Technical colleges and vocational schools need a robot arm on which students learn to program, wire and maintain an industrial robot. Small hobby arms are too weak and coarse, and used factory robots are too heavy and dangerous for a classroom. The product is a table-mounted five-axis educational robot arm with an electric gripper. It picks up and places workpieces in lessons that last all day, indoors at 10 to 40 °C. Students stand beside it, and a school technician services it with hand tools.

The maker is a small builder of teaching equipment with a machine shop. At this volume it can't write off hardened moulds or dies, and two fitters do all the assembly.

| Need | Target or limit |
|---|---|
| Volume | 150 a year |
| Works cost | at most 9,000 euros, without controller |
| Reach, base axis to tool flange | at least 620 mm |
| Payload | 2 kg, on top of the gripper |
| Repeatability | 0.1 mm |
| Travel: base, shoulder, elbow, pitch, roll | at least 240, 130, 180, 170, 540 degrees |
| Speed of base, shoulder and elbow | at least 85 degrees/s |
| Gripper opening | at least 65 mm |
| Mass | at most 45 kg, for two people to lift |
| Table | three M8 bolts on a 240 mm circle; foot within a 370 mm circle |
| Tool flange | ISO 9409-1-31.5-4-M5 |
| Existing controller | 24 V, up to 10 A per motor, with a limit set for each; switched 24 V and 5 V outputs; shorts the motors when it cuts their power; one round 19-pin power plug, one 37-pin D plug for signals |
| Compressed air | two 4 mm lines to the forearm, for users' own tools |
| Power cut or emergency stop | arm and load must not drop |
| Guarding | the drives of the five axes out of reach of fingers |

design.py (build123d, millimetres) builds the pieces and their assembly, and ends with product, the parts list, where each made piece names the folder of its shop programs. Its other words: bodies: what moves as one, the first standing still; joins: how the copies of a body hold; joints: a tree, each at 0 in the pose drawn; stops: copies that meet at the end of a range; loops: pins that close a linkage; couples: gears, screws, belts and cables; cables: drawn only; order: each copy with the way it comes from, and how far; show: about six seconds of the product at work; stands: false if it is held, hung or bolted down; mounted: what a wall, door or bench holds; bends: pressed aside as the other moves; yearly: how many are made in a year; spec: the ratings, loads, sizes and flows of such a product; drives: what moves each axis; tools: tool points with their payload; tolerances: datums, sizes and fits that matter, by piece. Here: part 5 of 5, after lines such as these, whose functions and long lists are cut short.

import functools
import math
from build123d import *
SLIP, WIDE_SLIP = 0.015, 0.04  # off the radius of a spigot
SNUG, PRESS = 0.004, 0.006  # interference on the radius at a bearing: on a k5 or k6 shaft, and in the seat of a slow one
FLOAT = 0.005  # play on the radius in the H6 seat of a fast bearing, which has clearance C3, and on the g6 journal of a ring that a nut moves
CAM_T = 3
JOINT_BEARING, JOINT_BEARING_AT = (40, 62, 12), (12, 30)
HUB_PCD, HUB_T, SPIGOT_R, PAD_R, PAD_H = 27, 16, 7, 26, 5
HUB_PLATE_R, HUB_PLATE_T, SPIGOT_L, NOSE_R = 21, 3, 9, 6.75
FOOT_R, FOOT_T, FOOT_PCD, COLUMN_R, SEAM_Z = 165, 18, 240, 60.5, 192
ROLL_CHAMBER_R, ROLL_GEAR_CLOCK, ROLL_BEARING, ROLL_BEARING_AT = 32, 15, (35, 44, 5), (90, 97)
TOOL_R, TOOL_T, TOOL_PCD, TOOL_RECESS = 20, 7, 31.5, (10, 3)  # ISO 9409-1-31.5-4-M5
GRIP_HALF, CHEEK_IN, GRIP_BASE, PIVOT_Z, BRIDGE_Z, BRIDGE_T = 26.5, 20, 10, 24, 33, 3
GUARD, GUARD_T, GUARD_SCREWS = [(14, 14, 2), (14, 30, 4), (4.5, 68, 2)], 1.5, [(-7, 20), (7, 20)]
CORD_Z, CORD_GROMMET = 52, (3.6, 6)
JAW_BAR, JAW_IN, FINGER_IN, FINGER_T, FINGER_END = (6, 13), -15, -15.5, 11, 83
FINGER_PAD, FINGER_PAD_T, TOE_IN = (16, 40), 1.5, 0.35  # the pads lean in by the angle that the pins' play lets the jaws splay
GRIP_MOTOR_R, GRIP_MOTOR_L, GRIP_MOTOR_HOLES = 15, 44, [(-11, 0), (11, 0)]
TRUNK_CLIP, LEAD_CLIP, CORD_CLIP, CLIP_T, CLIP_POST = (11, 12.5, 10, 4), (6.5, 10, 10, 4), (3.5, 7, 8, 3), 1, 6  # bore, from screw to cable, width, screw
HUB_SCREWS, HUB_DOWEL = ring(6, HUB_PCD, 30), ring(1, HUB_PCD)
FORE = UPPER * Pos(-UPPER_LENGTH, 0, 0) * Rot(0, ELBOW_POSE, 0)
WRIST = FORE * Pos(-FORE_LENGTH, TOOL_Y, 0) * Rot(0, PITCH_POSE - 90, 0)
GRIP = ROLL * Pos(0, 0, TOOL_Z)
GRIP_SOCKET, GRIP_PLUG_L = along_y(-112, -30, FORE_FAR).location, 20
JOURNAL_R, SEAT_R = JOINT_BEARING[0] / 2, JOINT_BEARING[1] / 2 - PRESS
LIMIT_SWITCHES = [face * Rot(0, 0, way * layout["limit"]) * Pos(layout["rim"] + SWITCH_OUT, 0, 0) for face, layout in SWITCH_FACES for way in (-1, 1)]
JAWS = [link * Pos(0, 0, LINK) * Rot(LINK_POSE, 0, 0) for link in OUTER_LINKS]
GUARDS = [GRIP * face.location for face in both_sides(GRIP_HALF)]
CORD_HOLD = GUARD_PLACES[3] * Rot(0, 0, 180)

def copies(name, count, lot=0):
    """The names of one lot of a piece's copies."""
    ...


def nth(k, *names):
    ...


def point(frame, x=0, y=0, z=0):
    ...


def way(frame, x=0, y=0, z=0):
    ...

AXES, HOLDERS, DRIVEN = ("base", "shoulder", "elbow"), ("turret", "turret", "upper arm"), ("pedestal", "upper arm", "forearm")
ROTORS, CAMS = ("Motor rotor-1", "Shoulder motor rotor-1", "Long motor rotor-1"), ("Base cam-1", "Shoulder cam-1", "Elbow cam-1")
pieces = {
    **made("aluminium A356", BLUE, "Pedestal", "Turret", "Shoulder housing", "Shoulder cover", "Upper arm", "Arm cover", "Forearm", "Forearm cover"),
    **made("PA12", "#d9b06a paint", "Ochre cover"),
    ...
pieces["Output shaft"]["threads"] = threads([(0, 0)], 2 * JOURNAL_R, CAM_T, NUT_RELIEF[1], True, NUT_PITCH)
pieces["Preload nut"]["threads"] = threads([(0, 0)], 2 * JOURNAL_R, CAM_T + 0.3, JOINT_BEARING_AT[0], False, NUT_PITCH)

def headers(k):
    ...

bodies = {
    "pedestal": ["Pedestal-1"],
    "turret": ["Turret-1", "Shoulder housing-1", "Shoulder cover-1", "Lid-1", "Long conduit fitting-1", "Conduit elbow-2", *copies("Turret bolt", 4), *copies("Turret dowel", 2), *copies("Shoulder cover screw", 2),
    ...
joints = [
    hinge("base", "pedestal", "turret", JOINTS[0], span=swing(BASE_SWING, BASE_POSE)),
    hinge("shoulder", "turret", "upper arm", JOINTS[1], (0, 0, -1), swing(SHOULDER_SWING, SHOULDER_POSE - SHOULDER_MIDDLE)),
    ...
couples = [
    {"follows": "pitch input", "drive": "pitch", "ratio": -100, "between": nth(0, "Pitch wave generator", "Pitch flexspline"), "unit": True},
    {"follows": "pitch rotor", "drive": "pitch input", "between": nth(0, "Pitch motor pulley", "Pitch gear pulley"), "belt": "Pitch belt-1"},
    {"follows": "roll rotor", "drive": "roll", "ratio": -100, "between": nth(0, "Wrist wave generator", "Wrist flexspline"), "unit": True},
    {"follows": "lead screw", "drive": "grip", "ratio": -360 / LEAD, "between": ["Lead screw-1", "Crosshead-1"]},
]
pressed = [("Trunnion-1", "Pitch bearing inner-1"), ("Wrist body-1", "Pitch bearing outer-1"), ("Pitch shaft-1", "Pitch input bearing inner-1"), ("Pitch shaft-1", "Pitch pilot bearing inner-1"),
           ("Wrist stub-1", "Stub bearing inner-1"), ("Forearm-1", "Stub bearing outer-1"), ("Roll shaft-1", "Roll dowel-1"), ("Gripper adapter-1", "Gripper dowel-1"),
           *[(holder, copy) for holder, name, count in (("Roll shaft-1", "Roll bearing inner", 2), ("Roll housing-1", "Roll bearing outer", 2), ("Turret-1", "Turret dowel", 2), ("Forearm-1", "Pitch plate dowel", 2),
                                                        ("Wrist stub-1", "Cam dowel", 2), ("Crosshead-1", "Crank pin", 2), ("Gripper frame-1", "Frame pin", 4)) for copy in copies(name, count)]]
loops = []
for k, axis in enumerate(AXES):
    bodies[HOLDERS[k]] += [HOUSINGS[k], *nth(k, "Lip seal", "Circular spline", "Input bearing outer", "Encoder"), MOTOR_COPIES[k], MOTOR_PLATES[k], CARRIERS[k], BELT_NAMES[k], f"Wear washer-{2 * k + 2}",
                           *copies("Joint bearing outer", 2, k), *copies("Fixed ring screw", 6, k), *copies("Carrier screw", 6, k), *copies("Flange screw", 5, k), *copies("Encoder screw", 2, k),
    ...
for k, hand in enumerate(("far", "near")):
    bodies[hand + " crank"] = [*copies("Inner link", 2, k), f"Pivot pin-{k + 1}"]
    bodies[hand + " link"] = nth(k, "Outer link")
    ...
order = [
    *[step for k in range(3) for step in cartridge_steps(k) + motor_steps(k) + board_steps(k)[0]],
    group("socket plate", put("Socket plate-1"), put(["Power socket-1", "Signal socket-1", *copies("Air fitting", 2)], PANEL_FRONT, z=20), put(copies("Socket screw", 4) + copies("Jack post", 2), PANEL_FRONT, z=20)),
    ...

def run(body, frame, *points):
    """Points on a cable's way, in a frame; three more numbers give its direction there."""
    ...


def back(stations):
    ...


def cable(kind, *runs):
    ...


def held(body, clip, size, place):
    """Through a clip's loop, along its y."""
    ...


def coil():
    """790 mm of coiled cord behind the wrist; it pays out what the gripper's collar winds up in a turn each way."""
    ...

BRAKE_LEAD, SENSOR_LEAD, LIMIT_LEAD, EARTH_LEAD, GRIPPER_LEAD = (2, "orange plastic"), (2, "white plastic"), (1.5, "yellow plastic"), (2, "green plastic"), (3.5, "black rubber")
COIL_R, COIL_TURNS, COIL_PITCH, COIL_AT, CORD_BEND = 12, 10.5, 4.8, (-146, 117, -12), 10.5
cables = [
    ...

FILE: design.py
    cable(GRIPPER_LEAD, run("forearm", FORE * GRIP_SOCKET, (0, 0, GRIP_PLUG_L, 0, 0, 1)), run("forearm", FORE, (-137, 125, -27)), coil(), run("wrist", WRIST, (-49, 40, 71), (-41, 24, 103)), back(held("hand", CORD_HOLD, CORD_CLIP, (0, 0))),
          run("hand", GUARDS[1], (0, CORD_Z - CORD_BEND, GUARD_T + 1 + CORD_BEND, 0, 1, 0), (0, CORD_Z, GUARD_T + 1, 0, 0, -1), (0, CORD_Z, GRIP_MOTOR_R - GRIP_HALF, 0, 0, -1))),
    # The two limit switches of an axis are in series.
    *[cable(LIMIT_LEAD, run(body, LIMIT_SWITCHES[2 * k], (0, 6.4, -2, 0, 1, 0)), run(body, LIMIT_SWITCHES[2 * k + 1], (0, -6.4, -2, 0, 1, 0))) for k, body in enumerate(HOLDERS + ("forearm",))],
]

product = {
    "name": "Five-axis training robot arm",
    "yearly": 150,
    "pieces": pieces,
    "bodies": bodies,
    "joins": [*[[*pair, "press"] for pair in pressed], *[[f"Junction board-{k + 1}", header, "solder"] for k in range(3) for header in headers(k)], *[[*nth(k, "Finger", "Finger pad"), "glue"] for k in range(2)],
              ["Stub grommet-1", "Wrist stub-1", "snap"], ["Wire grommet-1", "Cord guard-1", "snap"]],
    "joints": joints,
    "bends": [[lever, cam] for k, cam in enumerate((*CAMS, "Pitch cam-1")) for lever in copies("Switch lever", 2, k)],
    "loops": loops,
    "couples": couples,
    "stops": [{"joint": "grip", "at": joints[5]["range"][0], "between": copies("Finger pad", 2)}, {"joint": "grip", "at": joints[5]["range"][1], "between": ["Crosshead-1", "Gripper bridge-1"]}],
    # Torque is the motor's times the ratio times 0.7 on axes 1 to 3, and 0.6 in the wrist; the peaks are at the amplifiers' current limits.
    # The elbow's and the pitch's motors could give more all day than their gears bear, so their rated torques are the gears': 23 N m, as predicted, and 7.8.
    # The elbow's and the wrist's limits are set to what their gears bear; the elbow's speed is limited too, so that it halts before its stop. The gripper runs at its speed while the jaws are free, and at half of it under its rated force.
    # The greased lead screw takes 0.19 N m for 300 N at the nut; these give 33 N at each pad, which hold 53 N by friction.
    "drives": [
        {"joint": "base", "by": ["Motor-1", ROTORS[0]], "rated": 34, "peak": 76, "speed": 112},
        {"joint": "shoulder", "by": ["Shoulder motor-1", ROTORS[1]], "rated": 51, "peak": 85, "speed": 99, "brake": True},
        {"joint": "elbow", "by": ["Motor-2", ROTORS[2]], "rated": 23, "peak": 40, "speed": 90, "brake": True},
        {"joint": "pitch", "by": nth(0, "Wrist motor", "Wrist rotor"), "rated": 7.8, "peak": 13.6, "speed": 133},
        {"joint": "roll", "by": nth(1, "Wrist motor", "Wrist rotor"), "rated": 5.4, "peak": 9.7, "speed": 240},
        {"joint": "grip", "by": ["Gripper motor-1", "Lead screw-1"], "rated": 300, "peak": 450, "speed": 6},
    ],
    "tools": [{"on": "Tool flange-1", "at": point(GRIP), "payload_kg": 2}],
    "tolerances": {"Output shaft": {"datums": [[-HUB_PCD / 2, 0, CAM_T], [SPIGOT_R - SLIP, 0, -SPIGOT_L / 2]],
                                    "features": [{"at": [JOURNAL_R + SNUG, 0, JOINT_BEARING_AT[1] + JOINT_BEARING[2] / 2], "size": "js6"},
                                                 {"at": [JOURNAL_R - FLOAT, 0, JOINT_BEARING_AT[0] + JOINT_BEARING[2] / 2], "size": "h6"},
                                                 {"at": [*HUB_DOWEL[0], 2 * CAM_T], "size": "H7", "position": 0.02}]},
                   "Roll shaft": {"features": [{"at": [ROLL_BEARING[0] / 2 + SNUG, 0, ROLL_BEARING_AT[1]], "size": "h6"}]}},
    "cables": cables,
    "order": order,
    "show": [
        {"move": {"grip": 7, "base": 40, "shoulder": -25, "elbow": -10, "pitch": -2, "roll": 25}, "seconds": 1.2},
        {"move": {"shoulder": -48, "elbow": -8, "pitch": 19}, "seconds": 0.8},
        {"move": {"grip": 1}, "seconds": 1},
        {"move": {"base": -20, "shoulder": 15, "elbow": 10, "pitch": 45, "roll": 205}, "seconds": 1.3},
        {"move": {"base": -60, "shoulder": -35, "elbow": -20, "pitch": 18, "roll": 115}, "seconds": 1.1},
        {"move": {"grip": 7}, "seconds": 1},
        {"move": {"base": 0, "shoulder": 0, "elbow": 0, "pitch": 0, "roll": 0, "grip": 0}, "seconds": 1.2},
    ],
    "stands": False,
    "mounted": ["Pedestal-1"],
    # 38.3 kg of arm, and an estimated 0.6 kg of gripper
    "spec": {"grams": 38900, "volts": 24, "mates": [["Pedestal-1", f"PCD {FOOT_PCD}"], ["Tool flange-1", f"PCD {TOOL_PCD}"]],
             "loads": [{"on": "Tool flange-1", "newtons": 20, "way": [0, 0, -1], "at": point(GRIP)},
                       *[{"on": f"Finger-{k + 1}", "newtons": 50, "way": way(JAWS[k], y=1), "at": point(JAWS[k], 0, FINGER_IN + FINGER_PAD_T, FINGER_END - 8)} for k in range(2)]]},
}
